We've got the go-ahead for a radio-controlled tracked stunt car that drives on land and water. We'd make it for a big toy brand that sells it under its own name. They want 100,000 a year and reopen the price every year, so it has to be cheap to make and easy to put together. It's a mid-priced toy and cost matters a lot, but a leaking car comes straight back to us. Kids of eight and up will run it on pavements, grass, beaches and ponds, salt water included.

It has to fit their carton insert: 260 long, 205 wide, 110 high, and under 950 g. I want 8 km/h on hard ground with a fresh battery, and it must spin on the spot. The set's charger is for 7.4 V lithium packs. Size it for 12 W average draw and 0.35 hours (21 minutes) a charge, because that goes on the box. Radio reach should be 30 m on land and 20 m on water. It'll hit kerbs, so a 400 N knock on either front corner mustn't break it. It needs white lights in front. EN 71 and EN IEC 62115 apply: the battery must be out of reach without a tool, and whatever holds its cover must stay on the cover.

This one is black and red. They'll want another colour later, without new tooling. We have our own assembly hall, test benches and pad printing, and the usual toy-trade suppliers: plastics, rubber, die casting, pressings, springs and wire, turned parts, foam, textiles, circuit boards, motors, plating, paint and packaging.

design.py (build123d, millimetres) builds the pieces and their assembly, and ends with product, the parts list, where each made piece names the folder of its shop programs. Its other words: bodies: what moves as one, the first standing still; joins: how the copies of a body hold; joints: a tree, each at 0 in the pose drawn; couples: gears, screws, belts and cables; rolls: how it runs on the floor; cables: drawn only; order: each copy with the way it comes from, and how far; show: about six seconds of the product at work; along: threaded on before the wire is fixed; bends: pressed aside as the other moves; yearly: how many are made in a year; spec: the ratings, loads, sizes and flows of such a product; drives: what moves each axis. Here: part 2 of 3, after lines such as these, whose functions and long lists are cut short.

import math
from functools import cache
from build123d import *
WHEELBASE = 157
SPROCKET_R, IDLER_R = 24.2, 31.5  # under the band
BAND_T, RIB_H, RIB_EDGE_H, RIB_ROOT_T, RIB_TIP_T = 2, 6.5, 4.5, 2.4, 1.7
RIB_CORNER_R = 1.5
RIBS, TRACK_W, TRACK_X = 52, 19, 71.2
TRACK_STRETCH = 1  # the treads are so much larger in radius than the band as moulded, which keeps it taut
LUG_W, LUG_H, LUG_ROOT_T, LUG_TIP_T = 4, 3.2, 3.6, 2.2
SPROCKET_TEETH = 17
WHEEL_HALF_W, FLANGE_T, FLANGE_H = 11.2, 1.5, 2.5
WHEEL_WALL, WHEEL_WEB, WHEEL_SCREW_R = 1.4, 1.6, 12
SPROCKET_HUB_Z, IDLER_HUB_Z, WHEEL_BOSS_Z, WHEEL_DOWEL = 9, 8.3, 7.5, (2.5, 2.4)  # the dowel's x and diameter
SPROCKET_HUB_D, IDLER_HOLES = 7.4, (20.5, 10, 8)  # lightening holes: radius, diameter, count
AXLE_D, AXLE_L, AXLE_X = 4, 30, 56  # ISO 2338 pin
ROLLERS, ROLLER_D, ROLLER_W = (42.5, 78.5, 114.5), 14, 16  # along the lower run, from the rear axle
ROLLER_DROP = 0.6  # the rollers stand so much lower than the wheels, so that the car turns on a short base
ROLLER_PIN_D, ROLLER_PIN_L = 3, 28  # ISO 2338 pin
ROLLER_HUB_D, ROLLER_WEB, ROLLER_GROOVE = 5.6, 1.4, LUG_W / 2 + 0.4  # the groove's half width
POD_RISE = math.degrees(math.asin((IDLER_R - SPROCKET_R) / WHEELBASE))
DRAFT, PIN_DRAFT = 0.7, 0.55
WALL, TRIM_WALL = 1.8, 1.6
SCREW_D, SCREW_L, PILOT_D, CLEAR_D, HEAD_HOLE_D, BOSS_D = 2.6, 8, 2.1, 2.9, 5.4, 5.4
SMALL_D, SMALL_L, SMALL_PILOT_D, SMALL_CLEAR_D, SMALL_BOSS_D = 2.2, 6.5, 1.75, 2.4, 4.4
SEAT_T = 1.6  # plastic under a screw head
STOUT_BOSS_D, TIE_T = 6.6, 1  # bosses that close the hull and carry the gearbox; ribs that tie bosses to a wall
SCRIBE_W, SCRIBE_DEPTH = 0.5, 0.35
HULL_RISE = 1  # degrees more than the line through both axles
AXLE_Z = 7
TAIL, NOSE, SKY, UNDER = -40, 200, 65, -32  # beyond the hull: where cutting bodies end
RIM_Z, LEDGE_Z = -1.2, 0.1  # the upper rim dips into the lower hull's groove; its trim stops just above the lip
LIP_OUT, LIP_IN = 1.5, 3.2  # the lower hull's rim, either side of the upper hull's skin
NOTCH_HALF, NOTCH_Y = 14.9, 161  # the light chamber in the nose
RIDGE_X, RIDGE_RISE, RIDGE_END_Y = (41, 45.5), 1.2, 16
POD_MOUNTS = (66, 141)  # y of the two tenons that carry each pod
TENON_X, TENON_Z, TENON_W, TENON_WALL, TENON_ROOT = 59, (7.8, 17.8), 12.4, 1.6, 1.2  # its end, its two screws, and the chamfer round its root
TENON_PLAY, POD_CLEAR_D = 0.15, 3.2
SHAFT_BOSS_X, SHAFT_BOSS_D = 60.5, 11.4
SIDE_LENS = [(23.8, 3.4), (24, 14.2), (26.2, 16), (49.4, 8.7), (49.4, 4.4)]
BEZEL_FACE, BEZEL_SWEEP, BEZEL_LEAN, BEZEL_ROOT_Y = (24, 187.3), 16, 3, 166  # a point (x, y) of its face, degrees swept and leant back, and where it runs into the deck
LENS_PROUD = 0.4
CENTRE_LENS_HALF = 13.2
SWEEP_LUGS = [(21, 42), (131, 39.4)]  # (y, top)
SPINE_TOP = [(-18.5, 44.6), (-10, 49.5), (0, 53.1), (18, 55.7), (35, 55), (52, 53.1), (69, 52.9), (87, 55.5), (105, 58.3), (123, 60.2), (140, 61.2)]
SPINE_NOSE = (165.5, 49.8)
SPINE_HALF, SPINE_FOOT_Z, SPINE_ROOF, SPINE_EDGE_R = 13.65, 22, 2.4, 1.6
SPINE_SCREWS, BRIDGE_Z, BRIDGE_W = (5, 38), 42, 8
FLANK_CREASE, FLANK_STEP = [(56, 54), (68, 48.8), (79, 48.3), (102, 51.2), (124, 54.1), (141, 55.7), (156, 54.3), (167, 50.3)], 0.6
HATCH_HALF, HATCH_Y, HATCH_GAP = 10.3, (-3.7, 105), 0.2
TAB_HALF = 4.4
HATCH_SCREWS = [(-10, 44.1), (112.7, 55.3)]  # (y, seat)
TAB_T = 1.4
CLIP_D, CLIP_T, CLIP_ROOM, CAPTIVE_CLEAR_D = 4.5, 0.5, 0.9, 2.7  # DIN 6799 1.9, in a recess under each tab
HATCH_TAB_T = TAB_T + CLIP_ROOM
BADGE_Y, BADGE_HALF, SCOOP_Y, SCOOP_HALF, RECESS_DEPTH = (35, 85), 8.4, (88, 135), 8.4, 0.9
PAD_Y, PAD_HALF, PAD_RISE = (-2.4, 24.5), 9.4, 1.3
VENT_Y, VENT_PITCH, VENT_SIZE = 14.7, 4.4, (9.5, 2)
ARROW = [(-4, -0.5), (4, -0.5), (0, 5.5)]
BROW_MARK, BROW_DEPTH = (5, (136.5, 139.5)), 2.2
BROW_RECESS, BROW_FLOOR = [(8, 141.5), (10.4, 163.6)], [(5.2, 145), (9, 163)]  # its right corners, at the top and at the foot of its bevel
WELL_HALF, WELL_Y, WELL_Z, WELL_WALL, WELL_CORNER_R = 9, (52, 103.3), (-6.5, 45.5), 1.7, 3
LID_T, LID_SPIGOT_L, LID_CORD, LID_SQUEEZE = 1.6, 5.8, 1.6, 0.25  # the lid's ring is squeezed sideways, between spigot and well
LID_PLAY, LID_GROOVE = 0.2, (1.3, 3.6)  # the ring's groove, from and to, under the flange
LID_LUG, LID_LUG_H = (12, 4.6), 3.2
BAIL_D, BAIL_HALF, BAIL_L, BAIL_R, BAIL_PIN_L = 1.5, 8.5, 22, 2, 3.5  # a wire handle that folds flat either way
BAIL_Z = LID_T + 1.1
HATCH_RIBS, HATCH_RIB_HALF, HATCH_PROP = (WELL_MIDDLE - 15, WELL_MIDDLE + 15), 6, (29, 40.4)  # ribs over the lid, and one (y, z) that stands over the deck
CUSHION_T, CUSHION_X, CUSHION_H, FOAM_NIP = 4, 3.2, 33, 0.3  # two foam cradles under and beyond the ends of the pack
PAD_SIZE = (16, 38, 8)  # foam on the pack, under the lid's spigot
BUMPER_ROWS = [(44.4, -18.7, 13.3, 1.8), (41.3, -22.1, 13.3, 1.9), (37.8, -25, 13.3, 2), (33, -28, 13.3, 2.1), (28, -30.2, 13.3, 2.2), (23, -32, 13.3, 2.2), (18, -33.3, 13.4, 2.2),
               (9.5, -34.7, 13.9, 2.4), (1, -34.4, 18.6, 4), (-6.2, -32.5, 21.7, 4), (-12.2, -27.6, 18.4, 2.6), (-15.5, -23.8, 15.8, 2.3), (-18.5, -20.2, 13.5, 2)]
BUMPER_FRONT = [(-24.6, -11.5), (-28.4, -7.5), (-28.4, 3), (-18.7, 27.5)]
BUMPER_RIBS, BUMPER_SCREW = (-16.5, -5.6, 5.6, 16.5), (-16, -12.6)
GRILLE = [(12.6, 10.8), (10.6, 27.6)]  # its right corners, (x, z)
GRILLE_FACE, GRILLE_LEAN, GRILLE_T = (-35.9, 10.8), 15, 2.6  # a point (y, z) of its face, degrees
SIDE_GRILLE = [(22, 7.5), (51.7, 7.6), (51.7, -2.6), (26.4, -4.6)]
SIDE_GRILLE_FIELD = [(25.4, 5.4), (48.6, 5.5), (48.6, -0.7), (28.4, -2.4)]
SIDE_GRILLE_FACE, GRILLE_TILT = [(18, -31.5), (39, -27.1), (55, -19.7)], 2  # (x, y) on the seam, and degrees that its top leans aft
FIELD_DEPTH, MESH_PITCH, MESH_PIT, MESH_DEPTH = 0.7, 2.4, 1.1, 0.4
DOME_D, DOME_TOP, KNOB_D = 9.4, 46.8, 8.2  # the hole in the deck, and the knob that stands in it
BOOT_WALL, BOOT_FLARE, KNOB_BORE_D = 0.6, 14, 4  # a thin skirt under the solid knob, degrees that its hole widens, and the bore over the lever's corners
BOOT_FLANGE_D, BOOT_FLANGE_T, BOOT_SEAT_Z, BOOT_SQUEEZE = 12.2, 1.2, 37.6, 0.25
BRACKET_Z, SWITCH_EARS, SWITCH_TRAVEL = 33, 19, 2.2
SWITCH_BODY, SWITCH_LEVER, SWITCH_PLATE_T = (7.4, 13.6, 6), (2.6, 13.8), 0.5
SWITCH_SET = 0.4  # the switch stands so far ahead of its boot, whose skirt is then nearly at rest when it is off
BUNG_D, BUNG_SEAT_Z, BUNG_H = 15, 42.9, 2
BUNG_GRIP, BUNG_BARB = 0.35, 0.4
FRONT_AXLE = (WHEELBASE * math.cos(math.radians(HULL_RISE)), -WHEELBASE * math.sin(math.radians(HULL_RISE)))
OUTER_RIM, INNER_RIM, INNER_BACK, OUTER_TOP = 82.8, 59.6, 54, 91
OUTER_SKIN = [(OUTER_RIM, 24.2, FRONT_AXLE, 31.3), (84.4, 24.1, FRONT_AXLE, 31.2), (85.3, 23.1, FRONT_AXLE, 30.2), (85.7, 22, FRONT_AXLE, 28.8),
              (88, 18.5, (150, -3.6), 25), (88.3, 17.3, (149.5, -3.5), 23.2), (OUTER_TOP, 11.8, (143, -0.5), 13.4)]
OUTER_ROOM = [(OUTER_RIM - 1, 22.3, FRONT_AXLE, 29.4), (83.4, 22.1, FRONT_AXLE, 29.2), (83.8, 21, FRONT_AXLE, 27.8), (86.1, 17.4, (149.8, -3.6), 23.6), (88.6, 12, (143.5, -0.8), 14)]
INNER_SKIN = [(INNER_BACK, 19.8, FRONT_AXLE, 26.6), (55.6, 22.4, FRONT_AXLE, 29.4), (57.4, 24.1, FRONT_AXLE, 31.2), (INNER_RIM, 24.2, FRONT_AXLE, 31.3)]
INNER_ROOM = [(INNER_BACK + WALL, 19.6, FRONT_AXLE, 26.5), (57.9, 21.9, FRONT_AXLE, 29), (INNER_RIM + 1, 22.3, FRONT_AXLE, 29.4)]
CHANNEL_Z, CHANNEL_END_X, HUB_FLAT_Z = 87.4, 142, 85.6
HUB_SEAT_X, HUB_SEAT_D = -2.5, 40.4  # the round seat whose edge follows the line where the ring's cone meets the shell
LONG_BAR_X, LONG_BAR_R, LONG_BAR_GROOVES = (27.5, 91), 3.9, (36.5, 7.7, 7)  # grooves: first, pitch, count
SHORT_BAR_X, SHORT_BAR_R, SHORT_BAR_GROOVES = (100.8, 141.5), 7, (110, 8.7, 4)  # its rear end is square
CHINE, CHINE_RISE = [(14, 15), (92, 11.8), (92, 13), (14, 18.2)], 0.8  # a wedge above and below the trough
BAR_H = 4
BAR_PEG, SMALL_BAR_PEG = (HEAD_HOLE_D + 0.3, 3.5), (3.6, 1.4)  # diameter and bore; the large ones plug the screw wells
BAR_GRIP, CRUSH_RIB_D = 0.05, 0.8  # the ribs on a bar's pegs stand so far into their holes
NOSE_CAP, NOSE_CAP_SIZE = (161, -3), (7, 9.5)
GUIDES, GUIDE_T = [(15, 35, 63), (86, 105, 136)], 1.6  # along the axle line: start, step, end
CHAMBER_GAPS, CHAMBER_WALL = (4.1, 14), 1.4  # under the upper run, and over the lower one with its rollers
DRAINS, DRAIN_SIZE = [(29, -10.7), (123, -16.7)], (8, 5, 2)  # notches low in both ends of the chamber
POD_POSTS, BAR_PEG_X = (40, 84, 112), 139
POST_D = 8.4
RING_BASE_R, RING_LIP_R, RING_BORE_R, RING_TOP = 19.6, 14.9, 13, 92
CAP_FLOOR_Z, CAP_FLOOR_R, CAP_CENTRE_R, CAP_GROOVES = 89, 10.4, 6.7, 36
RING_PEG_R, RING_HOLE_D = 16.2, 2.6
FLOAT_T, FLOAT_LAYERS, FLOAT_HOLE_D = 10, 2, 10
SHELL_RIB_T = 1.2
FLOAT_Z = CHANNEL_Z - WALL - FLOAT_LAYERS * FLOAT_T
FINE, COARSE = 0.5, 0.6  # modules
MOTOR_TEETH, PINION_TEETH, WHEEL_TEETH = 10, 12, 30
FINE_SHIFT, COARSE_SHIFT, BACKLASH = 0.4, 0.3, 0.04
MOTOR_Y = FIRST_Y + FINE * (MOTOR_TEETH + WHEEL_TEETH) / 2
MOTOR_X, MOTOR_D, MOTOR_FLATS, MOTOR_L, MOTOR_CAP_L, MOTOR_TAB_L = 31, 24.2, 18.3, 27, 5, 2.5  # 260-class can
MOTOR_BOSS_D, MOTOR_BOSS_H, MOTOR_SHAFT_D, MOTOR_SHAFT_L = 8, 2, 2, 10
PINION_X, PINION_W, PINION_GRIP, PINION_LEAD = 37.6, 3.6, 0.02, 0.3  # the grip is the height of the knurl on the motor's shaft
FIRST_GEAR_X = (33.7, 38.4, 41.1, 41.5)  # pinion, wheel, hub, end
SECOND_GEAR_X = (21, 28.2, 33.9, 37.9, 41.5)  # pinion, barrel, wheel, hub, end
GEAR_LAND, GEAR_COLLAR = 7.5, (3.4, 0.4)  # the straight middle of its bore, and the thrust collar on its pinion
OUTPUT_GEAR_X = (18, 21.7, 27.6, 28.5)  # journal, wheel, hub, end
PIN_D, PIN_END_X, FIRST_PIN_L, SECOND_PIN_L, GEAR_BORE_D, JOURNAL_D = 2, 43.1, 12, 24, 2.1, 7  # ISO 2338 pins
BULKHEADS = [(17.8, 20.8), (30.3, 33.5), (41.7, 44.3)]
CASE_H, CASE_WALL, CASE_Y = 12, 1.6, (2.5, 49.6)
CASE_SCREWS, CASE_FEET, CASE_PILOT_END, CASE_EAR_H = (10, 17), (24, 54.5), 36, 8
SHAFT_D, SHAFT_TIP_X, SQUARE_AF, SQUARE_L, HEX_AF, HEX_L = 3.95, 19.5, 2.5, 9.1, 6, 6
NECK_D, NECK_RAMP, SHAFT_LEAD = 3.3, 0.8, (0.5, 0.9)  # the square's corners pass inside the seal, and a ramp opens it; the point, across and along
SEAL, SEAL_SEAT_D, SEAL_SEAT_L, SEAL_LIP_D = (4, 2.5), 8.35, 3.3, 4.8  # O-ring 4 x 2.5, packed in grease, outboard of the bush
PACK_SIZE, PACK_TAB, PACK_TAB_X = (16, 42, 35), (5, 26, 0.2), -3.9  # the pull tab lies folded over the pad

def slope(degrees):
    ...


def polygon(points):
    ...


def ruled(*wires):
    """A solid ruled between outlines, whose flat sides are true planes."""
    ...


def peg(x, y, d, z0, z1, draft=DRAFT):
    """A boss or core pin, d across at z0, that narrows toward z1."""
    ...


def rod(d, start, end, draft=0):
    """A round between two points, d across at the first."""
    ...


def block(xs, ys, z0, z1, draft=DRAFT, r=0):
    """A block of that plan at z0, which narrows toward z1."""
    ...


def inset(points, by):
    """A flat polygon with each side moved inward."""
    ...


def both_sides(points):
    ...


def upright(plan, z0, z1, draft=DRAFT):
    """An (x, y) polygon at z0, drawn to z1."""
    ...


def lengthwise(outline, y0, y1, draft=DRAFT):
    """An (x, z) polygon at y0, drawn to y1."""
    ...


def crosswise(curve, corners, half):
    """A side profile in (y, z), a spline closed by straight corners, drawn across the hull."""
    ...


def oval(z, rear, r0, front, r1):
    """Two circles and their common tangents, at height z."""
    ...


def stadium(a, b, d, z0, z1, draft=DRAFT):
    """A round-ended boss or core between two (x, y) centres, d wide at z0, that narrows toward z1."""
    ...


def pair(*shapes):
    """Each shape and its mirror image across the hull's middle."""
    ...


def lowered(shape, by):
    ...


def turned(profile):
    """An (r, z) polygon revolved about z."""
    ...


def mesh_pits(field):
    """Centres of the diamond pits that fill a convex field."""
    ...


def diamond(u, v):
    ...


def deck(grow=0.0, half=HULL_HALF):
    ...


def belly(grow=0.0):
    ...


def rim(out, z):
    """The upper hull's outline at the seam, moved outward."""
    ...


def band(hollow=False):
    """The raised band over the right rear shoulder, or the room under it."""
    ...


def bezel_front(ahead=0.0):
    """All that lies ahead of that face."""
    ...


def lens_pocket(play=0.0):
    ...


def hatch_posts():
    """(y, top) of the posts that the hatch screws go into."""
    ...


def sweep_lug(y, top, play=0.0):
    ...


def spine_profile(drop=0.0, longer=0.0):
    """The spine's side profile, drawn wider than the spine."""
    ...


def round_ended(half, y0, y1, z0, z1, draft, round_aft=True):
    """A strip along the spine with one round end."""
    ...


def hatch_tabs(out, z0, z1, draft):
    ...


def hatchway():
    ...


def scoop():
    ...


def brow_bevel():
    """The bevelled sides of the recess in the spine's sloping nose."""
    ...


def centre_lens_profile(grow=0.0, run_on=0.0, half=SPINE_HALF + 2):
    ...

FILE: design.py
@cache
def make_spine():
    fore, seat = HATCH_SCREWS[1]
    brow = both_sides(BROW_RECESS)
    with BuildPart() as room:
        add(spine_profile(SPINE_ROOF, 1) & block((WALL - SPINE_HALF, SPINE_HALF - WALL), (TAIL, SPINE_NOSE[0] - TRIM_WALL), 15, 62, 0.6))
        add([block((-SPINE_HALF, SPINE_HALF), (y - BRIDGE_W / 2, y + BRIDGE_W / 2), BRIDGE_Z, SKY, -DRAFT) for y in SPINE_SCREWS], mode=Mode.SUBTRACT)
        add(upright(inset(brow, -1.6), 62, 40, 1) - spine_profile(SPINE_ROOF + BROW_DEPTH - 0.4), mode=Mode.SUBTRACT)
        add(round_ended(TAB_HALF + HATCH_GAP + 1.5, HATCH_Y[1] - 2, fore + TAB_HALF + HATCH_GAP + 1.5, 62, hatch_posts()[1][1], DRAFT, False), mode=Mode.SUBTRACT)
    with BuildPart() as spine:
        add(spine_profile() & block((-SPINE_HALF, SPINE_HALF), (TAIL, NOSE), SPINE_FOOT_Z, SKY, 0.6))
        fillet([e for e in edges() if e.center().Z > SPINE_TOP[0][1] and e.length > 100], SPINE_EDGE_R)
        above_crease = crosswise(FLANK_CREASE, [(FLANK_CREASE[-1][0], SKY), (FLANK_CREASE[0][0], SKY)], SPINE_HALF + 1)
        add(above_crease - block((FLANK_STEP - SPINE_HALF, SPINE_HALF - FLANK_STEP), (TAIL, NOSE), SPINE_FOOT_Z, SKY + 1, 0.6), mode=Mode.SUBTRACT)
        add(room.part, mode=Mode.SUBTRACT)
        add([scoop(), brow_bevel() - spine_profile(BROW_DEPTH)], mode=Mode.SUBTRACT)
        add(block((-BROW_MARK[0], BROW_MARK[0]), BROW_MARK[1], 62, 58, 3) - spine_profile(0.5), mode=Mode.SUBTRACT)
        add(hatchway(), mode=Mode.SUBTRACT)
        add([hatch_tabs(HATCH_GAP, 42, 62, -0.6)[0], hatch_tabs(HATCH_GAP, seat - HATCH_TAB_T, 62, -0.6)[1]], mode=Mode.SUBTRACT)
        for under in (deck(), centre_lens_profile(0.15, 0.8)):
            add(under, mode=Mode.SUBTRACT)
        add(pair(*(sweep_lug(y, top, 0.3) for y, top in SWEEP_LUGS)), mode=Mode.SUBTRACT)
        add([peg(0, y, CLEAR_D, BRIDGE_Z - 1, BRIDGE_Z + 2, -0.3) for y in SPINE_SCREWS] + [peg(0, fore, CLEAR_D, seat - 5, seat, -0.3)], mode=Mode.SUBTRACT)
    return spine.part


@cache
def make_hatch():
    with BuildPart() as hatch:
        add((spine_profile() & block((-HATCH_HALF, HATCH_HALF), HATCH_Y, 42, 62, 0.6)) - spine_profile(SPINE_ROOF))
        for index, (y, seat) in enumerate(HATCH_SCREWS):
            tab = hatch_tabs(0, seat - HATCH_TAB_T, 62, 0.6)[index] & spine_profile()
            add(tab - spine_profile(SPINE_ROOF))
            add(peg(0, y, 2 * TAB_HALF - 0.6, seat + 6, seat - HATCH_TAB_T) & spine_profile(1))
        add((block((-PAD_HALF, PAD_HALF), PAD_Y, 50, 59, 6) & spine_profile(-PAD_RISE)) - spine_profile(1))
        add([scoop(), round_ended(BADGE_HALF, *BADGE_Y, 58, 49, 3) - spine_profile(RECESS_DEPTH)], mode=Mode.SUBTRACT)
        for k in (-1, 0, 1):
            y = VENT_Y + k * VENT_PITCH
            add(block((-VENT_SIZE[0] / 2, VENT_SIZE[0] / 2), (y - VENT_SIZE[1] / 2, y + VENT_SIZE[1] / 2), 58, 52, 1, 0.9) - spine_profile(-0.3), mode=Mode.SUBTRACT)
        add(upright(ARROW, 57, 50, 1) - spine_profile(0.4 - PAD_RISE), mode=Mode.SUBTRACT)
        # ribs that keep the battery lid in, and prop the hatch under a hand
        for y, z in (*((y, WELL_Z[1] + LID_T + 0.2) for y in HATCH_RIBS), HATCH_PROP):
            add(block((-HATCH_RIB_HALF, HATCH_RIB_HALF), (y - TIE_T / 2, y + TIE_T / 2), z, 58, -0.6) & spine_profile(SPINE_ROOF - 0.4))
        add([peg(0, y, HEAD_HOLE_D, seat, 62, -DRAFT) for y, seat in HATCH_SCREWS], mode=Mode.SUBTRACT)
        add([peg(0, y, CAPTIVE_CLEAR_D, seat + 1, seat - 3, 0.3) for y, seat in HATCH_SCREWS], mode=Mode.SUBTRACT)
        add([peg(0, y, CLIP_D + 0.5, seat - TAB_T, seat - 4, -DRAFT) for y, seat in HATCH_SCREWS], mode=Mode.SUBTRACT)
    return hatch.part


def well_plan(out):
    """Width, length and corner radius of the battery well's mouth, moved outward."""
    return 2 * (WELL_HALF + out), WELL_Y[1] - WELL_Y[0] + 2 * out, WELL_CORNER_R + out


def make_battery_lid():
    """A plug with a grooved spigot, alike both ways round. z = 0 lies under its flange."""
    floor, (start, end) = LID_CORD - LID_SQUEEZE, LID_GROOVE
    with BuildPart() as lid:
        with BuildSketch():
            RectangleRounded(*well_plan(1.3))
        extrude(amount=LID_T, taper=1)
        with BuildSketch():
            RectangleRounded(*well_plan(-LID_PLAY))
        extrude(amount=-LID_SPIGOT_L, taper=1)
        chamfer(faces().sort_by(Axis.Z)[0].edges(), 0.4)
        with BuildSketch(Plane.XY.offset(-start)):
            RectangleRounded(*well_plan(0))
            RectangleRounded(*well_plan(-floor), mode=Mode.SUBTRACT)
        extrude(amount=start - end, mode=Mode.SUBTRACT)
        with BuildSketch(Plane.XY.offset(-LID_SPIGOT_L)):
            RectangleRounded(*well_plan(-floor - 1.1))
        extrude(amount=LID_SPIGOT_L, taper=1, mode=Mode.SUBTRACT)
        w, length = LID_LUG
        add(block((-w / 2, w / 2), (-length / 2, length / 2), LID_T - 0.1, LID_LUG_H + LID_T - 0.1, 2))
        add(block((-1.4, 1.4), (-1.2, 1.2), 0, LID_LUG_H, 2), mode=Mode.SUBTRACT)
        add(pair(rod(BAIL_D + 0.3, (w / 2 + 0.1, 0, BAIL_Z), (BAIL_HALF - BAIL_R - BAIL_PIN_L - 0.4, 0, BAIL_Z), PIN_DRAFT)), mode=Mode.SUBTRACT)
    return lid.part


def make_lid_bail():
    """A wire loop whose ends turn in, with its hinge on the x axis."""
    tip = BAIL_HALF - BAIL_R - BAIL_PIN_L
    with BuildPart() as bail:
        with BuildLine() as path:
            FilletPolyline((tip, 0), (BAIL_HALF, 0), (BAIL_HALF, BAIL_L), (-BAIL_HALF, BAIL_L), (-BAIL_HALF, 0), (-tip, 0), radius=BAIL_R)
        with BuildSketch(Plane.YZ.offset(tip)):
            Circle(BAIL_D / 2)
        sweep(path=path.line)
    return bail.part


def make_pack_cushion():
    """A foam cradle, cut flat: x runs along the pack, and y up from the well's floor."""
    inner = PACK_SIZE[1] - 2 * FOAM_NIP
    with BuildPart() as cushion:
        with BuildSketch():
            Rectangle(WELL_Y[1] - WELL_Y[0] - 1.2, CUSHION_H, align=(Align.CENTER, Align.MIN))
            with Locations((0, CUSHION_T)):
                Rectangle(inner, CUSHION_H, align=(Align.CENTER, Align.MIN), mode=Mode.SUBTRACT)
            fillet(vertices().filter_by(lambda v: v.Y < CUSHION_H), 0.8)
            chamfer(vertices().group_by(Axis.Y)[-1].sort_by(Axis.X)[1:3], 2)  # leads the pack in
        extrude(amount=CUSHION_T)
    return cushion.part


def make_pack_pad():
    with BuildPart() as pad:
        with BuildSketch():
            RectangleRounded(*PAD_SIZE[:2], 2)
        extrude(amount=PAD_SIZE[2])
    return pad.part


def make_lid_gasket():
    """A ring of nearly round cord, with z = 0 on its middle."""
    with BuildPart() as gasket:
        with BuildSketch():
            RectangleRounded(*well_plan(LID_SQUEEZE / 2))
            RectangleRounded(*well_plan(LID_SQUEEZE / 2 - LID_CORD), mode=Mode.SUBTRACT)
        extrude(amount=LID_CORD / 2 + 0.1, both=True)
        fillet(gasket.edges().filter_by(Plane.XY), LID_CORD / 2 - 0.1)
    return gasket.part


def chamber_back(z):
    return NOTCH_Y - (z - RIM_Z + 1) * slope(DRAFT)


def lens_back():
    """What lies behind the centre lens: the chamber's wall, and the lower hull's lip."""
    lip = NOTCH_Y + LIP_OUT + 0.2
    return crosswise(None, [(chamber_back(80), 80), (chamber_back(0.3), 0.3), (lip, 0.2), (lip, -50), (NOTCH_Y - 40, -50), (NOTCH_Y - 40, 80)], 40)


@cache
def make_centre_lens():
    with BuildPart() as lens:
        cheeks = lambda half: lengthwise(both_sides([(half, 60), (half, -30)]), NOTCH_Y - 1, NOSE)
        add(centre_lens_profile(0, 0.9) & cheeks(CENTRE_LENS_HALF))
        add(centre_lens_profile(-TRIM_WALL, 0.9) & cheeks(CENTRE_LENS_HALF - TRIM_WALL), mode=Mode.SUBTRACT)
        add(lens_back(), mode=Mode.SUBTRACT)
    return lens.part


@cache
def make_right_lens():
    with BuildPart() as lens:
        add(lens_pocket(0.08) - bezel_front(LENS_PROUD))
        add(lengthwise(inset(SIDE_LENS, 1.4), BEZEL_ROOT_Y + 6, BEZEL_FACE[1] + 3) - bezel_front(LENS_PROUD - TRIM_WALL), mode=Mode.SUBTRACT)
        add(deck(-0.2), mode=Mode.SUBTRACT)
    return lens.part


def make_left_lens():
    return mirror(make_right_lens(), Plane.YZ)


def grille_place():
    """The centre grille's frame: x across, y up its face, z out of it."""
    lean = math.radians(GRILLE_LEAN)
    return Plane((0, *GRILLE_FACE), x_dir=(1, 0, 0), z_dir=(0, -math.cos(lean), math.sin(lean))).location


def grille_outline():
    return both_sides([(x, (z - GRILLE_FACE[1]) / math.cos(math.radians(GRILLE_LEAN))) for x, z in GRILLE])


def bumper_front():
    """All that lies ahead of the bumper's edge."""
    return crosswise(None, [(BUMPER_FRONT[0][0], -40), *BUMPER_FRONT, (BUMPER_FRONT[-1][0], 70), (40, 70), (40, -40)], 60)


def bumper_body(wall=0.0):
    """The bumper, run on forward, or the room in it."""
    sections = []
    for (z, y, half, r), (z0, y0, *_), (z1, y1, *_) in zip(BUMPER_ROWS, BUMPER_ROWS[:1] + BUMPER_ROWS, BUMPER_ROWS[1:] + BUMPER_ROWS[-1:]):
        inward = Vector(0, z0 - z1, y1 - y0).normalized() * wall
        y, z, half, r = y + inward.Y, z + inward.Z, half - 0.8 * wall, r - wall / 2
        cheek = lambda ahead: (half - (-10 - ahead) * slope(0.9), ahead, z)
        right = [cheek(-10), cheek(y + r), cheek(y), (cheek(y)[0] - r, y, z)]
        left = [(-x, y, z) for x, y, z in right]
        sections.append(Wire([Edge.make_line(*right[:2]), Edge.make_bezier(*right[1:]), Edge.make_line(right[3], left[3]), Edge.make_bezier(*left[:0:-1]),
                              Edge.make_line(left[1], left[0]), Edge.make_line(left[0], right[0])]))
    return Solid.make_loft(sections)


@cache
def make_bumper():
    tongue_y, tongue_z = hatch_posts()[0]
    foot_y, foot_z = BUMPER_SCREW
    seat = lambda start, depth: upright(inset(grille_outline(), -3), -start, -depth, 0).moved(grille_place())
    with BuildPart() as bumper:
        add(bumper_body())
        add(bumper_body(WALL), mode=Mode.SUBTRACT)
        add(bumper_front(), mode=Mode.SUBTRACT)
        add([lengthwise([(x - 1.5, -8), (x + 1.5, -8), (x + 0.8, 0.5), (x - 0.8, 0.5)], -31.3, -34.7, 4) for x in BUMPER_RIBS])
        add(lengthwise(both_sides([(GRILLE[0][0], z + more) for (_, z), more in zip(GRILLE, (-2.4, 1.3))]), TAIL, -20) & seat(GRILLE_T - 0.2, GRILLE_T + 1.3))
        add(lengthwise(both_sides([(x + 0.25, z + more) for (x, z), more in zip(GRILLE, (-0.85, 0.05))]), -26, TAIL, -1) & seat(-3, GRILLE_T), mode=Mode.SUBTRACT)
        for root, y, z in ((-21, tongue_y, tongue_z), (BUMPER_FRONT[0][0] - 0.4, foot_y, foot_z - TAB_T)):
            more = (y - root) * slope(PIN_DRAFT)
            add(lengthwise(both_sides([(4, z + TAB_T + more), (4, z - more)]), root, y + 3.6, PIN_DRAFT))
        add([peg(0, tongue_y, CLEAR_D, tongue_z - 1, tongue_z + 2, -0.3), peg(0, foot_y, CLEAR_D, foot_z + 1, foot_z - 2, -0.3)], mode=Mode.SUBTRACT)
    return bumper.part


def make_centre_grille():
    outline = grille_outline()
    (x0, y0), (x1, y1) = outline[:2]
    fields = [inset(both_sides([(x0 + (x1 - x0) * a, y0 + (y1 - y0) * a), (x0 + (x1 - x0) * b, y0 + (y1 - y0) * b)]), 1.5) for a, b in ((0, 0.545), (0.455, 1))]
    with BuildPart() as grille:
        add(upright(outline, -GRILLE_T, 0, 3))
        add([upright(field, 0, -FIELD_DEPTH, 10) for field in fields], mode=Mode.SUBTRACT)
        add([upright(diamond(*p), -FIELD_DEPTH, -FIELD_DEPTH - MESH_DEPTH, 10) for field in fields for p in mesh_pits(field)], mode=Mode.SUBTRACT)
    return grille.part


def tail_skins():
    """The hull behind the right side grille."""
    return [deck(), band(), (deck(RIDGE_RISE) & block(RIDGE_X, (TAIL, RIDGE_END_Y), LEDGE_Z, 40)).solid(), belly(), Solid.extrude(Face(rim(LIP_OUT + 0.3, -0.3)), (0, 0, 0.7))]


def grille_face(behind, half=10):
    """All that lies ahead of the right side grille's bow, moved forward."""
    arc = [Vector(x, y + behind + half * slope(GRILLE_TILT), -half) for x, y in SIDE_GRILLE_FACE]
    corners = [arc[2], Vector(arc[2].X, 0, -half), Vector(arc[0].X, 0, -half), arc[0]]
    outline = Wire([Edge.make_three_point_arc(*arc), *(Edge.make_line(a, b) for a, b in zip(corners, corners[1:]))])
    return Solid.extrude(Face(outline), (0, -2 * half * slope(GRILLE_TILT), 2 * half))


@cache
def make_right_grille():
    with BuildPart() as grille:
        add(lengthwise(SIDE_GRILLE, -33, -14, 0.6) & grille_face(0))
        add(lengthwise(inset(SIDE_GRILLE, 1.5), -14, -33, 0.6) & grille_face(FIELD_DEPTH + MESH_DEPTH + 1.2), mode=Mode.SUBTRACT)
        for skin in tail_skins():
            add(skin, mode=Mode.SUBTRACT)
        add(lengthwise(SIDE_GRILLE_FIELD, -33, -14) - grille_face(FIELD_DEPTH), mode=Mode.SUBTRACT)
        add(Compound([lengthwise(diamond(*p), -33, -14, 0) for p in mesh_pits(inset(SIDE_GRILLE_FIELD, 0.1))]) - grille_face(FIELD_DEPTH + MESH_DEPTH), mode=Mode.SUBTRACT)
    return grille.part


def make_left_grille():
    return mirror(make_right_grille(), Plane.YZ)


def make_switch_boot():
    """A solid knob that carries the switch's lever, on a thin skirt that lets it slide either way."""
    r, foot, top = KNOB_D / 2, DOME_D / 2 - 0.2, DOME_TOP - BOOT_SEAT_Z
    lever_top = BRACKET_Z - SEAT_T + SWITCH_LEVER[1] - BOOT_SEAT_Z
    with BuildPart() as boot:
        with BuildSketch(Plane.XZ):
            with BuildLine():
                Polyline((0, top), (0, top - r - 1), (r - 1.25, top - r - 1), (r - 1.2, top - r + 0.4), (r - BOOT_WALL, top - r + 0.4), (foot - BOOT_WALL, 0), (foot - BOOT_WALL + 0.1, -BOOT_FLANGE_T),
                         (BOOT_FLANGE_D / 2, -BOOT_FLANGE_T), (BOOT_FLANGE_D / 2, 0), (foot, 0), (r, top - r))
                RadiusArc((r, top - r), (0, top), -r)
            make_face()
        revolve(axis=Axis.Z)
        add(peg(0, 0, KNOB_BORE_D, lever_top, 0, -1), mode=Mode.SUBTRACT)
    return boot.part


def make_bung():
    r, stem, depth = BUNG_D / 2, DOME_D / 2 + BUNG_GRIP, BUNG_SEAT_Z - BOOT_SEAT_Z
    with BuildPart() as bung:
        with BuildSketch(Plane.XZ):
            Polygon((0, BUNG_H - 0.9), (0, -0.5), (stem - 1.9, -0.5), (stem - 1.7, -depth - 2), (stem - 0.6, -depth - 2), (stem + BUNG_BARB, -depth - 0.3), (stem, -depth), (stem, 0),
                    (r, 0), (r, BUNG_H - 0.4), (r - 0.4, BUNG_H), (r - 1.3, BUNG_H), (r - 2.3, BUNG_H - 0.9), align=None)
        revolve(axis=Axis.Z)
    return bung.part


def make_switch_bracket():
    ring_h = BOOT_SEAT_Z - BOOT_FLANGE_T + BOOT_SQUEEZE - BRACKET_Z
    with BuildPart() as bracket:
        with BuildSketch():
            SlotCenterToCenter(SWITCH_EARS, 7, rotation=90)
            with Locations((0, -SWITCH_SET)):
                Circle(BOOT_FLANGE_D / 2)
        extrude(amount=-SEAT_T)
        add(peg(0, -SWITCH_SET, BOOT_FLANGE_D - 0.1, 0, ring_h, 1) - peg(0, -SWITCH_SET, DOME_D - 0.6, ring_h, 0, 1))
        with BuildSketch():
            Rectangle(SWITCH_LEVER[0] + 0.8, SWITCH_LEVER[0] + SWITCH_TRAVEL + 0.8)
            with GridLocations(0, SWITCH_EARS, 1, 2):
                Circle(SMALL_CLEAR_D / 2)
        extrude(amount=-SEAT_T, mode=Mode.SUBTRACT)
    return bracket.part


# ---------------------------------------------------------------- pods

def pod_body(levels, grow=0.0):
    return ruled(*(oval(z, (0, 0), rear + grow, centre, front + grow) for z, rear, centre, front in levels))


def along_axles(shape):
    """Turns a shape drawn along the line through both axles into the pod's frame."""
    return shape.rotate(Axis.Z, -HULL_RISE)


def chamber_outline(z, less):
    """The float chamber between the wheels and over the rollers, moved inward."""
    lean = math.radians(POD_RISE)

    def end(centre, r, way):
        clear, corners = r + FLANGE_H + 1 + less, []
        for up, gap in zip((1, -1), CHAMBER_GAPS):
            side = r - gap - less
            run = way * math.sqrt(clear ** 2 - side ** 2)
            corners.append((centre + run * math.cos(lean) - side * math.sin(lean), up * (run * math.sin(lean) + side * math.cos(lean)), z))
        return Edge.make_three_point_arc(corners[0], (centre + way * clear, 0, z), corners[1])

    rear, front = end(0, SPROCKET_R, 1), end(WHEELBASE, IDLER_R, -1).reversed()
    return along_axles(Wire([Edge.make_line(rear @ 1, front @ 0), front, Edge.make_line(front @ 1, rear @ 0), rear]))


def roller_centres():
    """(x, y) in the pod's frame."""
    rise = ROLLER_D / 2 - SPROCKET_R - TRACK_STRETCH - ROLLER_DROP
    return [tuple(Vector(x, rise).rotate(Axis.Z, -POD_RISE - HULL_RISE))[:2] for x in ROLLERS]


def chamber_wall(root):
    thicker = abs(root - TRACK_X) * slope(0.6)
    return ruled(chamber_outline(TRACK_X, 0.2), chamber_outline(root, 0.2 - thicker)) - ruled(chamber_outline(TRACK_X, CHAMBER_WALL), chamber_outline(root, CHAMBER_WALL + thicker))


def track_guides(z0, z1):
    """Fins on a shell's rim that steady the edges of both runs."""
    fins = []
    for start, step, end in GUIDES:
        for side in (-1, 1):
            outline = [(start, -1.7), (start + 1, 0.4), (start + 4, 1.6), (step, 1.6), (step + 1, 3), (end - 5, 3), (end - 1, 1.4), (end, -1.7)]
            fins.append(along_axles(upright([(x, side * (SPROCKET_R + x * slope(POD_RISE) + h)) for x, h in outline], z0, z1, 1)))
    return fins


def channel(wall=0.0):
    """The trough along the outer shell, or with a wall its underside."""
    return ruled(oval(CHANNEL_Z - wall, (8, 0), 9.2 + wall / 2, (CHANNEL_END_X, 0), 7.7 + wall / 2), oval(OUTER_TOP + 0.1, (8, 0), 10.2 + wall * 1.2, (CHANNEL_END_X, 0), 11.5 + wall * 1.5))


def ring_pegs():
    return [(RING_PEG_R * math.cos(a), RING_PEG_R * math.sin(a)) for a in (math.radians(d) for d in (90, 180, 270))]

@cache
def make_right_outer_shell():
    top = OUTER_TOP
    envelope = pod_body([(60, *OUTER_ROOM[0][1:])] + [(z + 0.6, *rest) for z, *rest in OUTER_ROOM[1:]], 0.6)
    hub_flat = lambda wall: peg(HUB_SEAT_X, 0, HUB_SEAT_D + 2 * wall, HUB_FLAT_Z - wall, 95, -1)
    with BuildPart() as shell:
        add(pod_body(OUTER_SKIN))
        raised = lowered(pod_body(OUTER_SKIN), -CHINE_RISE)
        add([upright([(x, k * y) for x, y in CHINE], HUB_FLAT_Z, top + 1, 0.6) & raised for k in (-1, 1)])
        add(pod_body(OUTER_ROOM) - channel(WALL) - hub_flat(WALL), mode=Mode.SUBTRACT)
        drains = [block((x - DRAIN_SIZE[0] / 2, x + DRAIN_SIZE[0] / 2), (y - DRAIN_SIZE[1] / 2, y + DRAIN_SIZE[1] / 2), TRACK_X, TRACK_X + DRAIN_SIZE[2], 3) for x, y in DRAINS]
        add((chamber_wall(top - 1) & (envelope - channel(WALL - 0.6))) - drains)
        add(channel(), mode=Mode.SUBTRACT)
        add(ruled(oval(CHANNEL_Z - 0.5, (8, 0), 8.5, (LONG_BAR_X[1] + 1, 0), 7.5), oval(top - 0.4, (8, 0), 8, (LONG_BAR_X[1] + 1, 0), 6.7)))
        add(ruled(*(oval(z, (LONG_BAR_X[0], 0), r, (LONG_BAR_X[1], 0), r) for z, r in ((CHANNEL_Z, LONG_BAR_R + 0.4), (top, LONG_BAR_R + 0.9)))), mode=Mode.SUBTRACT)
        add(hub_flat(0), mode=Mode.SUBTRACT)
        add(track_guides(OUTER_RIM, OUTER_RIM - GUIDE_T))
        add([peg(x, 0, POST_D, TRACK_X - 1, CHANNEL_Z - 1, -DRAFT) for x in POD_POSTS])
        add(peg(*FRONT_AXLE, 7.6, TRACK_X + IDLER_HUB_Z + 0.3, top - 1, -DRAFT) & (envelope - channel(WALL - 0.6)))
        add([peg(x, y, ROLLER_HUB_D, TRACK_X + ROLLER_W / 2 + 0.3, top - 1, -DRAFT) & envelope for x, y in roller_centres()])
        add([peg(x, y, ROLLER_PIN_D + 0.12, TRACK_X + ROLLER_W / 2, TRACK_X + ROLLER_PIN_L / 2 + 0.4, PIN_DRAFT) for x, y in roller_centres()], mode=Mode.SUBTRACT)
        # a socket round the sprocket's hub takes its end thrust, and backs up the shaft in a knock
        hub_r, hub_end, floor = SPROCKET_HUB_D / 2 + 0.15, TRACK_X + SPROCKET_HUB_Z + 0.3, HUB_FLAT_Z - WALL + 0.2
        add(turned([(hub_r + 0.1, hub_end - 2.2), (hub_r + 1.4, hub_end - 2.2), (hub_r + 1.5, floor), (2.7, floor), (2.8, hub_end), (hub_r, hub_end)]))
        seam = [Solid.extrude(Face(Wire([Edge.make_ellipse(NOSE_CAP_SIZE[0] + k, NOSE_CAP_SIZE[1] + k, Plane((*NOSE_CAP, top - 5.5)))])), (0, 0, 7)) for k in (0, -SCRIBE_W)]
        add(seam[0] - seam[1] - lowered(pod_body(OUTER_SKIN), SCRIBE_DEPTH), mode=Mode.SUBTRACT)
        post_hole = turned([(0, TRACK_X - 1), (BOSS_D / 2 + 0.3, TRACK_X - 1), (BOSS_D / 2 + 0.1, TRACK_X), (CLEAR_D / 2, TRACK_X), (CLEAR_D / 2, TRACK_X + SEAT_T),
                            (HEAD_HOLE_D / 2, TRACK_X + SEAT_T), (HEAD_HOLE_D / 2 + 0.2, CHANNEL_Z), (0, CHANNEL_Z)])
        add([post_hole.moved(Location((x, 0, 0))) for x in POD_POSTS], mode=Mode.SUBTRACT)
        add([peg(BAR_PEG_X, 0, SMALL_BAR_PEG[0] + 0.1, CHANNEL_Z + 1, CHANNEL_Z - 3), peg(*FRONT_AXLE, AXLE_D + 0.12, TRACK_X + 8, AXLE_X + AXLE_L + 0.4, PIN_DRAFT)], mode=Mode.SUBTRACT)
        add([peg(x, y, RING_HOLE_D, HUB_FLAT_Z + 1, HUB_FLAT_Z - 4) for x, y in ring_pegs()], mode=Mode.SUBTRACT)
    return shell.part


def make_left_outer_shell():
    return mirror(make_right_outer_shell(), Plane.XY)


def pod_screws():
    return [(y, z - AXLE_Z) for y in POD_MOUNTS for z in TENON_Z]


@cache
def make_right_inner_shell():
    floor, seat = INNER_BACK + 1, TENON_X + SEAT_T
    sockets = list(zip(pod_screws()[::2], pod_screws()[1::2]))
    rib = lambda xs, ys, top: block(xs, ys, top, floor, -0.6)
    across = lambda x, top: rib((x - SHELL_RIB_T / 2, x + SHELL_RIB_T / 2), (-40, 40), top)
    chamber = ruled(chamber_outline(TRACK_X, CHAMBER_WALL - 0.4), chamber_outline(floor - 1, CHAMBER_WALL - 0.4))
    rear, front = POD_MOUNTS
    with BuildPart() as shell:
        add(pod_body(INNER_SKIN))
        add(pod_body(INNER_ROOM), mode=Mode.SUBTRACT)
        add(chamber_wall(INNER_BACK + 1.4))
        add(track_guides(INNER_RIM, INNER_RIM + GUIDE_T))
        add([peg(x, 0, BOSS_D, TRACK_X, floor, -DRAFT) for x in POD_POSTS])
        add([across(x, FLOAT_Z) & chamber for x in POD_POSTS])  # these ribs brace the posts, and the floats lie on them
        add([stadium(*ends, TENON_W + 2 * (TENON_PLAY + TENON_WALL), seat, floor, -DRAFT) for ends in sockets])
        add([across(rear, seat - 0.3) & chamber, across(front, INNER_RIM - 0.4) & pod_body(INNER_SKIN, -0.8)])
        add([rib((front, FRONT_AXLE[0]), (FRONT_AXLE[1] + 0.2, FRONT_AXLE[1] + 0.2 + SHELL_RIB_T), seat - 0.3), rib((POD_POSTS[2], front), (-SHELL_RIB_T / 2, SHELL_RIB_T / 2), INNER_RIM - 0.4)])
        add([peg(*FRONT_AXLE, 7.6, TRACK_X - IDLER_HUB_Z - 0.3, floor, -DRAFT), peg(0, 0, SHAFT_BOSS_D + 3.4, SHAFT_BOSS_X + 1.4, floor, -DRAFT)])
        add([peg(x, y, ROLLER_HUB_D, TRACK_X - ROLLER_W / 2 - 0.3, INNER_BACK + WALL - 0.2, -DRAFT) for x, y in roller_centres()])
        add([peg(x, 0, PILOT_D, TRACK_X, INNER_BACK + WALL, PIN_DRAFT) for x in POD_POSTS], mode=Mode.SUBTRACT)
        add(peg(*FRONT_AXLE, AXLE_D, AXLE_X, TRACK_X - 8, -PIN_DRAFT), mode=Mode.SUBTRACT)
        add([peg(x, y, ROLLER_PIN_D, TRACK_X - ROLLER_PIN_L / 2, TRACK_X - ROLLER_W / 2, -PIN_DRAFT) for x, y in roller_centres()], mode=Mode.SUBTRACT)
        for ends in sockets:
            add([stadium(*ends, TENON_W + 2 * TENON_PLAY, TENON_X, INNER_BACK - 1, -DRAFT), stadium(*ends, TENON_W + 2 * TENON_PLAY, INNER_BACK + 0.6, INNER_BACK - 0.1, -45)], mode=Mode.SUBTRACT)
        add([peg(x, y, POD_CLEAR_D, seat + 0.5, TENON_X - 1, -0.3) for x, y in pod_screws()], mode=Mode.SUBTRACT)
        # the socket over the shaft boss locates the pod, and its lip retains the seal and keeps sand off it
        add([peg(0, 0, SHAFT_BOSS_D + 0.15, SHAFT_BOSS_X + 0.2, INNER_BACK - 1, -1), peg(0, 0, SEAL_LIP_D, SHAFT_BOSS_X + 2, SHAFT_BOSS_X - 1, -0.3)], mode=Mode.SUBTRACT)
    return shell.part


def make_left_inner_shell():
    return mirror(make_right_inner_shell(), Plane.XY)


def ribbed_bar(ends, r, grooves, pegs, square=False):
    """A grooved round bar, sunk so that BAR_H of it shows, with z = 0 on its seat. pegs: (x, diameter, bore)."""
    first, pitch, count = grooves

    def capsule(radius, marks):
        line = [(ends[0], radius), *(p for x in marks for p in ((x - 0.45, radius), (x, radius - 0.45), (x + 0.45, radius))), (ends[1], radius)]
        arcs = [Edge.make_circle(radius, Plane((x, 0, 0)), a, a + 90) for x, a in zip(ends, (90, 0))]
        face = Face(Wire([*arcs, *Wire.make_polygon(line, close=False).edges(), Edge.make_line((ends[0] - radius, 0), (ends[1] + radius, 0))]))
        return lowered(Solid.revolve(face, 360, Axis.X).rotate(Axis.X, -90), max(r - BAR_H, 0.2))

    with BuildPart() as bar:
        ahead = lambda wall: block((ends[0] + wall if square else -NOSE, NOSE), (-20, 20), 0, 10, 2)
        add(capsule(r, [first + k * pitch for k in range(count)]) & ahead(0))
        add((capsule(r - 1.7, []) & ahead(TRIM_WALL)) - [peg(x, 0, d + 0.4, 0, 6, -DRAFT) - peg(x, 0, bore, 0, 6) for x, d, bore in pegs], mode=Mode.SUBTRACT)
        add([peg(x, 0, d, 0, -2.2, 1) - peg(x, 0, bore, 0, -2.2, -1) for x, d, bore in pegs])
        for x, d, _ in pegs:  # crush ribs
            with Locations((x, 0)):
                with PolarLocations((d + 0.1 - CRUSH_RIB_D) / 2 + BAR_GRIP, 3, 90):
                    add(turned([(0, 0), (CRUSH_RIB_D / 2, 0), (CRUSH_RIB_D / 2 - 0.02, -1.4), (0.1, -2.1), (0, -2.1)]))
    return bar.part


def make_long_bar():
    return ribbed_bar(LONG_BAR_X, LONG_BAR_R, LONG_BAR_GROOVES, [(x, *BAR_PEG) for x in POD_POSTS[:2]])


def make_short_bar():
    return ribbed_bar(SHORT_BAR_X, SHORT_BAR_R, SHORT_BAR_GROOVES, [(POD_POSTS[2], *BAR_PEG), (BAR_PEG_X, *SMALL_BAR_PEG)], square=True)


def make_hub_ring():
    h = RING_TOP - HUB_FLAT_Z
    with BuildPart() as ring:
        with BuildSketch(Plane.XZ):
            Polygon((RING_BORE_R - 0.1, 0), (RING_BASE_R, 0), (RING_BASE_R - 0.1, 1.2), (RING_LIP_R + 0.3, h - 0.4), (RING_LIP_R - 0.3, h), (RING_BORE_R, h), align=None)
        revolve(axis=Axis.Z)
        add(peg(HUB_SEAT_X, 0, HUB_SEAT_D - 0.2, 0, h + 1), mode=Mode.INTERSECT)
        hollow = turned([(RING_BORE_R + 1.5, 0), (RING_BASE_R - 1.9, 0), (RING_BORE_R + 2.8, 3.2), (RING_BORE_R + 1.6, 3.2)]) & block((-30, 0), (-30, 30), 0, 4)
        add(hollow - [peg(x, y, 4.4, 0, 4, -1) for x, y in ring_pegs()], mode=Mode.SUBTRACT)
        add([peg(x, y, 2.2, 0, -1.8, 8) for x, y in ring_pegs()])
    return ring.part


def make_hub_cap():
    r, floor, top = RING_BORE_R - 0.18, CAP_FLOOR_Z - HUB_FLAT_Z, RING_TOP - HUB_FLAT_Z - 0.7
    with BuildPart() as cap:
        with BuildSketch(Plane.XZ):
            Polygon((0, floor - TRIM_WALL), (r - 1.7, floor - TRIM_WALL), (r - 1.6, 0), (r - 0.1, 0), (r, top), (r - 0.6, top), (CAP_FLOOR_R, floor),
                    (CAP_CENTRE_R + 0.3, floor), (CAP_CENTRE_R, floor - 0.4), (CAP_CENTRE_R - 0.3, floor), (0, floor), align=None)
        revolve(axis=Axis.Z)
        groove = Solid.extrude(Face(polygon([(CAP_FLOOR_R - 0.2, -0.35, floor + 0.1), (CAP_FLOOR_R + 0.5, -0.35, floor + 0.1), (r - 0.55, -0.35, top - 0.5), (r - 0.5, -0.35, top + 0.2),
                                             (CAP_FLOOR_R - 0.2, -0.35, top + 0.2)])), (0, 0.7, 0))
        with PolarLocations(0, CAP_GROOVES):
            add(groove, mode=Mode.SUBTRACT)
    return cap.part


def make_float():
    with BuildPart() as foam:
        with BuildSketch():
            add(Face(chamber_outline(0, CHAMBER_WALL + 0.8)))
            fillet(vertices(), 2)
            with Locations(*((x, 0) for x in POD_POSTS)):
                Circle(FLOAT_HOLE_D / 2, mode=Mode.SUBTRACT)
        extrude(amount=FLOAT_T, dir=(0, 0, 1))
    return foam.part


# ---------------------------------------------------------------- wheels and tracks

def wheel_half(r, hub):
    """Half a flanged wheel, with z = 0 on the wheel's middle. Two such, one turned over about y, screw together round the track's lugs."""
    step, root, tread = LUG_W / 2 + 0.3, r - LUG_H - 0.4, r + TRACK_STRETCH
    inner = tread - WHEEL_WALL
    with BuildPart() as half:
        with BuildSketch(Plane.XZ):
            Polygon((0, 0), (root, 0), (root, step), (tread - 0.1, step), (tread, WHEEL_HALF_W - FLANGE_T), (r + FLANGE_H, WHEEL_HALF_W - FLANGE_T + 0.2), (r + FLANGE_H, WHEEL_HALF_W - 0.4),
                    (r + FLANGE_H - 0.4, WHEEL_HALF_W), (inner + 0.1, WHEEL_HALF_W), (inner - 0.1, step + WHEEL_WALL), (root - WHEEL_WALL, step + WHEEL_WALL),
                    (root - WHEEL_WALL - 0.1, WHEEL_WEB), (0, WHEEL_WEB), align=None)
        revolve(axis=Axis.Z)
        add(hub)
        with PolarLocations(0, 4, 45):
            add(block((3, inner + 0.5), (-0.6, 0.6), 1, 6.5))
        add(peg(WHEEL_SCREW_R, 0, BOSS_D, 1, WHEEL_BOSS_Z))
        add(peg(WHEEL_DOWEL[0], WHEEL_SCREW_R, WHEEL_DOWEL[1], 0, -1.5, 2))
        add([peg(x, y, d, 0, z + 1, PIN_DRAFT) for x, y, z, d in wheel_holes()], mode=Mode.SUBTRACT)
    return half.part


def wheel_holes():
    """(x, y, top, diameter) of a half's pilot hole, clearance hole and dowel hole."""
    return [(WHEEL_SCREW_R, 0, WHEEL_BOSS_Z - 0.2, PILOT_D), (-WHEEL_SCREW_R, 0, WHEEL_WEB - 0.2, CLEAR_D), (-WHEEL_DOWEL[0], WHEEL_SCREW_R, WHEEL_WEB - 0.2, WHEEL_DOWEL[1] + 0.1)]


def make_sprocket_half():
    root, pitch = SPROCKET_R - LUG_H - 0.6, 2 * math.pi / SPROCKET_TEETH
    tip = SPROCKET_R + TRACK_STRETCH - 0.3
    flank = [(root, (root * pitch - LUG_TIP_T) / 2 - 0.7), (tip - 0.2, (tip * pitch - LUG_ROOT_T) / 2 - 0.9)]
    with BuildPart() as half:
        add(wheel_half(SPROCKET_R, [peg(0, 0, HEX_AF + 4.4, 1, HEX_L / 2 + 1.7), peg(0, 0, SPROCKET_HUB_D, 1, SPROCKET_HUB_Z)]))
        with BuildSketch():
            with PolarLocations(0, SPROCKET_TEETH, 90):
                Polygon((root - 0.5, -flank[0][1]), (flank[1][0], -flank[1][1]), flank[1], (root - 0.5, flank[0][1]), align=None)
        extrude(amount=LUG_W / 2 + 0.5)
        with BuildSketch():
            RegularPolygon((HEX_AF + 0.15) / 2, 6, major_radius=False)
        extrude(amount=HEX_L / 2 + 0.1, mode=Mode.SUBTRACT)
        add(peg(0, 0, SHAFT_D + 0.35, 0, 10, PIN_DRAFT), mode=Mode.SUBTRACT)
    return half.part


def idler_holes():
    r, d, count = IDLER_HOLES
    return [(r * math.cos(a), r * math.sin(a), WHEEL_WEB - 0.2, d) for a in (2 * math.pi * (k + 0.5) / count for k in range(count))]


def make_idler_half():
    with BuildPart() as half:
        add(wheel_half(IDLER_R, peg(0, 0, 7.8, 1, IDLER_HUB_Z)))
        add([peg(0, 0, AXLE_D + 0.3, 0, 9, PIN_DRAFT)] + [peg(x, y, d, 0, z + 1) for x, y, z, d in idler_holes()], mode=Mode.SUBTRACT)
    return half.part


def make_roller():
    """A spool whose two treads run on the band, either side of its lugs."""
    r, hub, half, groove = ROLLER_D / 2, ROLLER_HUB_D / 2, ROLLER_W / 2, ROLLER_GROOVE
    bore = ROLLER_PIN_D / 2 + 0.1
    with BuildPart() as roller:
        with BuildSketch(Plane.XZ):
            Polygon((bore, 0), (hub, 0), (hub, groove), (r - 0.3, groove + 0.2), (r, groove + 0.5), (r - 0.06, half), (r - 1.2, half), (r - 1.3, groove + ROLLER_WEB), (hub, groove + ROLLER_WEB),
                    (hub - 0.06, half), (bore + 0.08, half), align=None)
            mirror(about=Plane.XZ)
        revolve(axis=Axis.Z)
    return roller.part


def rib_places():
    """Even steps round the band's middle line. Each place has x along the band and y out of it, on the band's outside."""
    lean = math.radians(POD_RISE)
    rear, front, run = SPROCKET_R + BAND_T / 2, IDLER_R + BAND_T / 2, WHEELBASE * math.cos(lean)
    legs = [rear * (math.pi - 2 * lean), run, front * (math.pi + 2 * lean), run]
    places = []
    for k in range(RIBS):
        s, drop = (legs[0] / 2 + (k + 0.5) * sum(legs) / RIBS) % sum(legs), 0
        if s < legs[0]:
            centre, r, angle, along = 0, rear, math.pi / 2 + lean + s / rear, 0
        elif s < sum(legs[:2]):
            centre, r, angle, along = 0, rear, 1.5 * math.pi - lean, s - legs[0]
            drop = ROLLER_DROP * min(1, along / ROLLERS[0], (run - along) / (run - ROLLERS[-1]))
        elif s < sum(legs[:3]):
            centre, r, angle, along = WHEELBASE, front, 1.5 * math.pi - lean + (s - sum(legs[:2])) / front, 0
        else:
            centre, r, angle, along = WHEELBASE, front, math.pi / 2 + lean, s - sum(legs[:3])
        places.append(Location((centre, 0, 0), (0, 0, math.degrees(angle) - 90)) * Location((-along, r + BAND_T / 2 + drop, 0)))
    return places


def track_band(r_more):
    """All within the band's inside, moved outward. The lower run bellies out under the rollers."""
    lower, *rest = oval(-TRACK_W / 2, (0, 0), SPROCKET_R + r_more, (WHEELBASE, 0), IDLER_R + r_more).edges().sort_by(Axis.Y)
    down = Vector(0, -ROLLER_DROP).rotate(Axis.Z, -POD_RISE)
    run = Wire.make_polygon([lower @ 0, *(lower @ (x / lower.length) + down for x in (ROLLERS[0], ROLLERS[-1])), lower @ 1], close=False)
    return Solid.extrude(Face(Wire([*run.edges(), *rest])), (0, 0, TRACK_W))


@cache
def make_track():
    half = TRACK_W / 2
    with BuildPart() as rib:
        with BuildSketch(Plane.YZ):
            with BuildLine():
                Polyline((RIB_EDGE_H, half - 0.3), (0, half), (-0.5, half), (-0.5, -half), (0, -half), (RIB_EDGE_H, 0.3 - half))
                ThreePointArc((RIB_EDGE_H, 0.3 - half), (RIB_H, 0), (RIB_EDGE_H, half - 0.3))
            make_face()
            fillet([v for v in vertices() if abs(v.X - RIB_EDGE_H) < 0.01], RIB_CORNER_R)
        extrude(amount=RIB_ROOT_T, both=True)
        add(upright([(-RIB_ROOT_T / 2, -0.5), (RIB_ROOT_T / 2, -0.5), (RIB_TIP_T / 2, RIB_H + 0.1), (-RIB_TIP_T / 2, RIB_H + 0.1)], -half - 1, half + 1, 0), mode=Mode.INTERSECT)
    lug = upright([(-LUG_ROOT_T / 2, 0.4 - BAND_T), (LUG_ROOT_T / 2, 0.4 - BAND_T), (LUG_TIP_T / 2, -BAND_T - LUG_H), (-LUG_TIP_T / 2, -BAND_T - LUG_H)], -LUG_W / 2, LUG_W / 2, 0)
    with BuildPart() as track:
        add(track_band(BAND_T) - track_band(0))
        with Locations(*rib_places()):
            add([rib.part, lug])
    return track.part


# ---------------------------------------------------------------- drive

def gear_outline(module, teeth, shift, phase=0):
    """An involute gear of 20 degrees, with a tooth on +x when phase is 0 and a gap there when it is 0.5."""
    pressure = math.radians(20)
    pitch_r = module * teeth / 2
    base, tip, root = pitch_r * math.cos(pressure), pitch_r + module * (1 + shift), pitch_r - module * (1.25 - shift)
    involute = lambda a: math.tan(a) - a
    half = lambda r: (module * (math.pi / 2 + 2 * shift * math.tan(pressure)) - BACKLASH) / (2 * pitch_r) + involute(pressure) - involute(math.acos(min(1, base / r)))
    start = max(base, root)
    radii = [start + (tip - start) * t for t in (0, 0.15, 0.4, 0.7, 1)]
    at = lambda r, a: Vector(r * math.cos(a), r * math.sin(a))
    edges = []
    for k in range(teeth):
        a, step = 2 * math.pi * (k + phase) / teeth, 2 * math.pi / teeth
        edges += [Edge.make_spline([at(r, a + side * half(r)) for r in radii]) for side in (-1, 1)]
        edges += [Edge.make_line(at(root, a + side * half(start)), at(start, a + side * half(start))) for side in (-1, 1) if start > root]
        edges.append(Edge.make_three_point_arc(at(tip, a - half(tip)), at(tip, a), at(tip, a + half(tip))))
        edges.append(Edge.make_three_point_arc(at(root, a + half(start)), at(root, a + step / 2), at(root, a + step - half(start))))
    return Face(Wire(edges))


def toothed(module, teeth, shift, phase, z0, z1):
    return Solid.extrude(gear_outline(module, teeth, shift, phase).moved(Location((0, 0, z0))), (0, 0, z1 - z0))


def web_relief(r0, r1, z0, z1):
    lean = math.copysign(0.1, r1 - r0)
    return turned([(r0, z0), (r1, z0), (r1 - lean, z1), (r0 + lean, z1)])


def make_motor_pinion():
    with BuildPart() as pinion:
        add(toothed(FINE, MOTOR_TEETH, FINE_SHIFT, 0, 0, PINION_W))
        Cylinder(MOTOR_SHAFT_D / 2, 3 * PINION_W, mode=Mode.SUBTRACT)
        chamfer(edges().filter_by(GeomType.CIRCLE).group_by(Axis.Z)[0].sort_by(SortBy.RADIUS)[0], PINION_LEAD)
    return pinion.part


def make_first_gear():
    pinion, wheel, hub, end = (x - FIRST_GEAR_X[0] for x in FIRST_GEAR_X)
    with BuildPart() as gear:
        add([toothed(COARSE, PINION_TEETH, COARSE_SHIFT, 0, pinion, wheel), toothed(FINE, WHEEL_TEETH, -FINE_SHIFT, 0.5, wheel, hub), peg(0, 0, 4.4, hub, end, 2)])
        add(web_relief(2.2, 5.2, hub, hub - 1.1), mode=Mode.SUBTRACT)
        add(peg(0, 0, GEAR_BORE_D + 0.04, pinion, end, 0.15), mode=Mode.SUBTRACT)
    return gear.part


def make_second_gear():
    pinion, barrel_z, wheel, hub, end = (x - SECOND_GEAR_X[0] for x in SECOND_GEAR_X)
    with BuildPart() as gear:
        add([toothed(COARSE, PINION_TEETH, COARSE_SHIFT, 0, GEAR_COLLAR[1], barrel_z), peg(0, 0, 8.9, barrel_z, wheel, -DRAFT), toothed(COARSE, WHEEL_TEETH, -COARSE_SHIFT, 0.5, wheel, hub)])
        add([peg(0, 0, 4.6, hub, end), peg(0, 0, *GEAR_COLLAR, pinion, 2)])
        add(web_relief(2.3, 6.4, hub, hub - 2.2), mode=Mode.SUBTRACT)
        add(web_relief(2.3, 3.4, hub - 2.2, hub - 6.2), mode=Mode.SUBTRACT)
        r, land = GEAR_BORE_D / 2, (end - GEAR_LAND) / 2
        add(turned([(0, pinion), (r + land * slope(PIN_DRAFT), pinion), (r, land), (r, end - land), (r + land * slope(PIN_DRAFT), end), (0, end)]), mode=Mode.SUBTRACT)
    return gear.part


def make_output_gear():
    journal, wheel, hub, end = (x - OUTPUT_GEAR_X[0] for x in OUTPUT_GEAR_X)
    with BuildPart() as gear:
        add([peg(0, 0, JOURNAL_D, wheel, journal), peg(0, 0, JOURNAL_D + 1.6, wheel, wheel - 0.7, 2), toothed(COARSE, WHEEL_TEETH, -COARSE_SHIFT, 0.5, wheel, hub), peg(0, 0, JOURNAL_D, hub, end, 2)])
        add(web_relief(JOURNAL_D / 2, 6.3, hub, hub - 3.9), mode=Mode.SUBTRACT)
        bore = [(journal, 0.1), (end - 1, 0.16), (end, 1)]
        add(ruled(*(polygon((x * (SQUARE_AF + play) / 2, y * (SQUARE_AF + play) / 2, z) for x, y in ((-1, -1), (1, -1), (1, 1), (-1, 1))) for z, play in bore)), mode=Mode.SUBTRACT)
    return gear.part


def shaft_length():
    return TRACK_X + HEX_L / 2 - SHAFT_TIP_X


def shank_profile():
    """(r, z) from the output shaft's tip to its head."""
    neck, r = NECK_D / 2, SHAFT_D / 2
    return [(0, 0), (neck - SHAFT_LEAD[0], 0), (neck, SHAFT_LEAD[1]), (neck, SQUARE_L), (r, SQUARE_L + NECK_RAMP), (r, shaft_length() - HEX_L)]


def make_output_shaft():
    head = shaft_length() - HEX_L
    with BuildPart() as shaft:
        with BuildSketch(Plane.XZ):
            Polygon(*shank_profile(), (0, head), align=None)
        revolve(axis=Axis.Z)
        with BuildSketch():
            Circle(SHAFT_D)
            Rectangle(SQUARE_AF, SQUARE_AF, mode=Mode.SUBTRACT)
        extrude(amount=SQUARE_L, mode=Mode.SUBTRACT)
        with BuildSketch(Plane.XY.offset(head)):
            RegularPolygon(HEX_AF / 2, 6, major_radius=False)
        extrude(amount=HEX_L)
    return shaft.part


def case_feet():
    """(x, y, z) where the feet on one side of the gearbox meet the upper hull's bosses."""
    return [(*CASE_FEET, -CASE_H), (CASE_SCREWS[0], CASE_SCREWS[1] - 8.5, -CASE_H)]


def motor_can(play, x0, x1):
    return rod(MOTOR_D + play, (x0, MOTOR_Y, 0), (x1, MOTOR_Y, 0)) & Solid.make_box(100, 100, MOTOR_FLATS + play, Plane((0, 0, -(MOTOR_FLATS + play) / 2)))


def case_flank(less=0.0):
    """The side profile of the bulkheads, which reach aft past the roof."""
    return crosswise(None, [(-6, -1), (-5.8, 3.4), (-3.4, 6), (CASE_Y[0] + 1, CASE_H), (CASE_Y[1], CASE_H), (CASE_Y[1], -1)], 50).translate((0, less, -less))


def case_room():
    """The inside of half the gearbox, out to the middle of its walls."""
    return (block((-sum(BULKHEADS[2]) / 2, sum(BULKHEADS[2]) / 2), (-10, CASE_Y[1] - CASE_WALL / 2), -1, CASE_H - CASE_WALL / 2, 3.2) & case_flank(0.2)).solid()
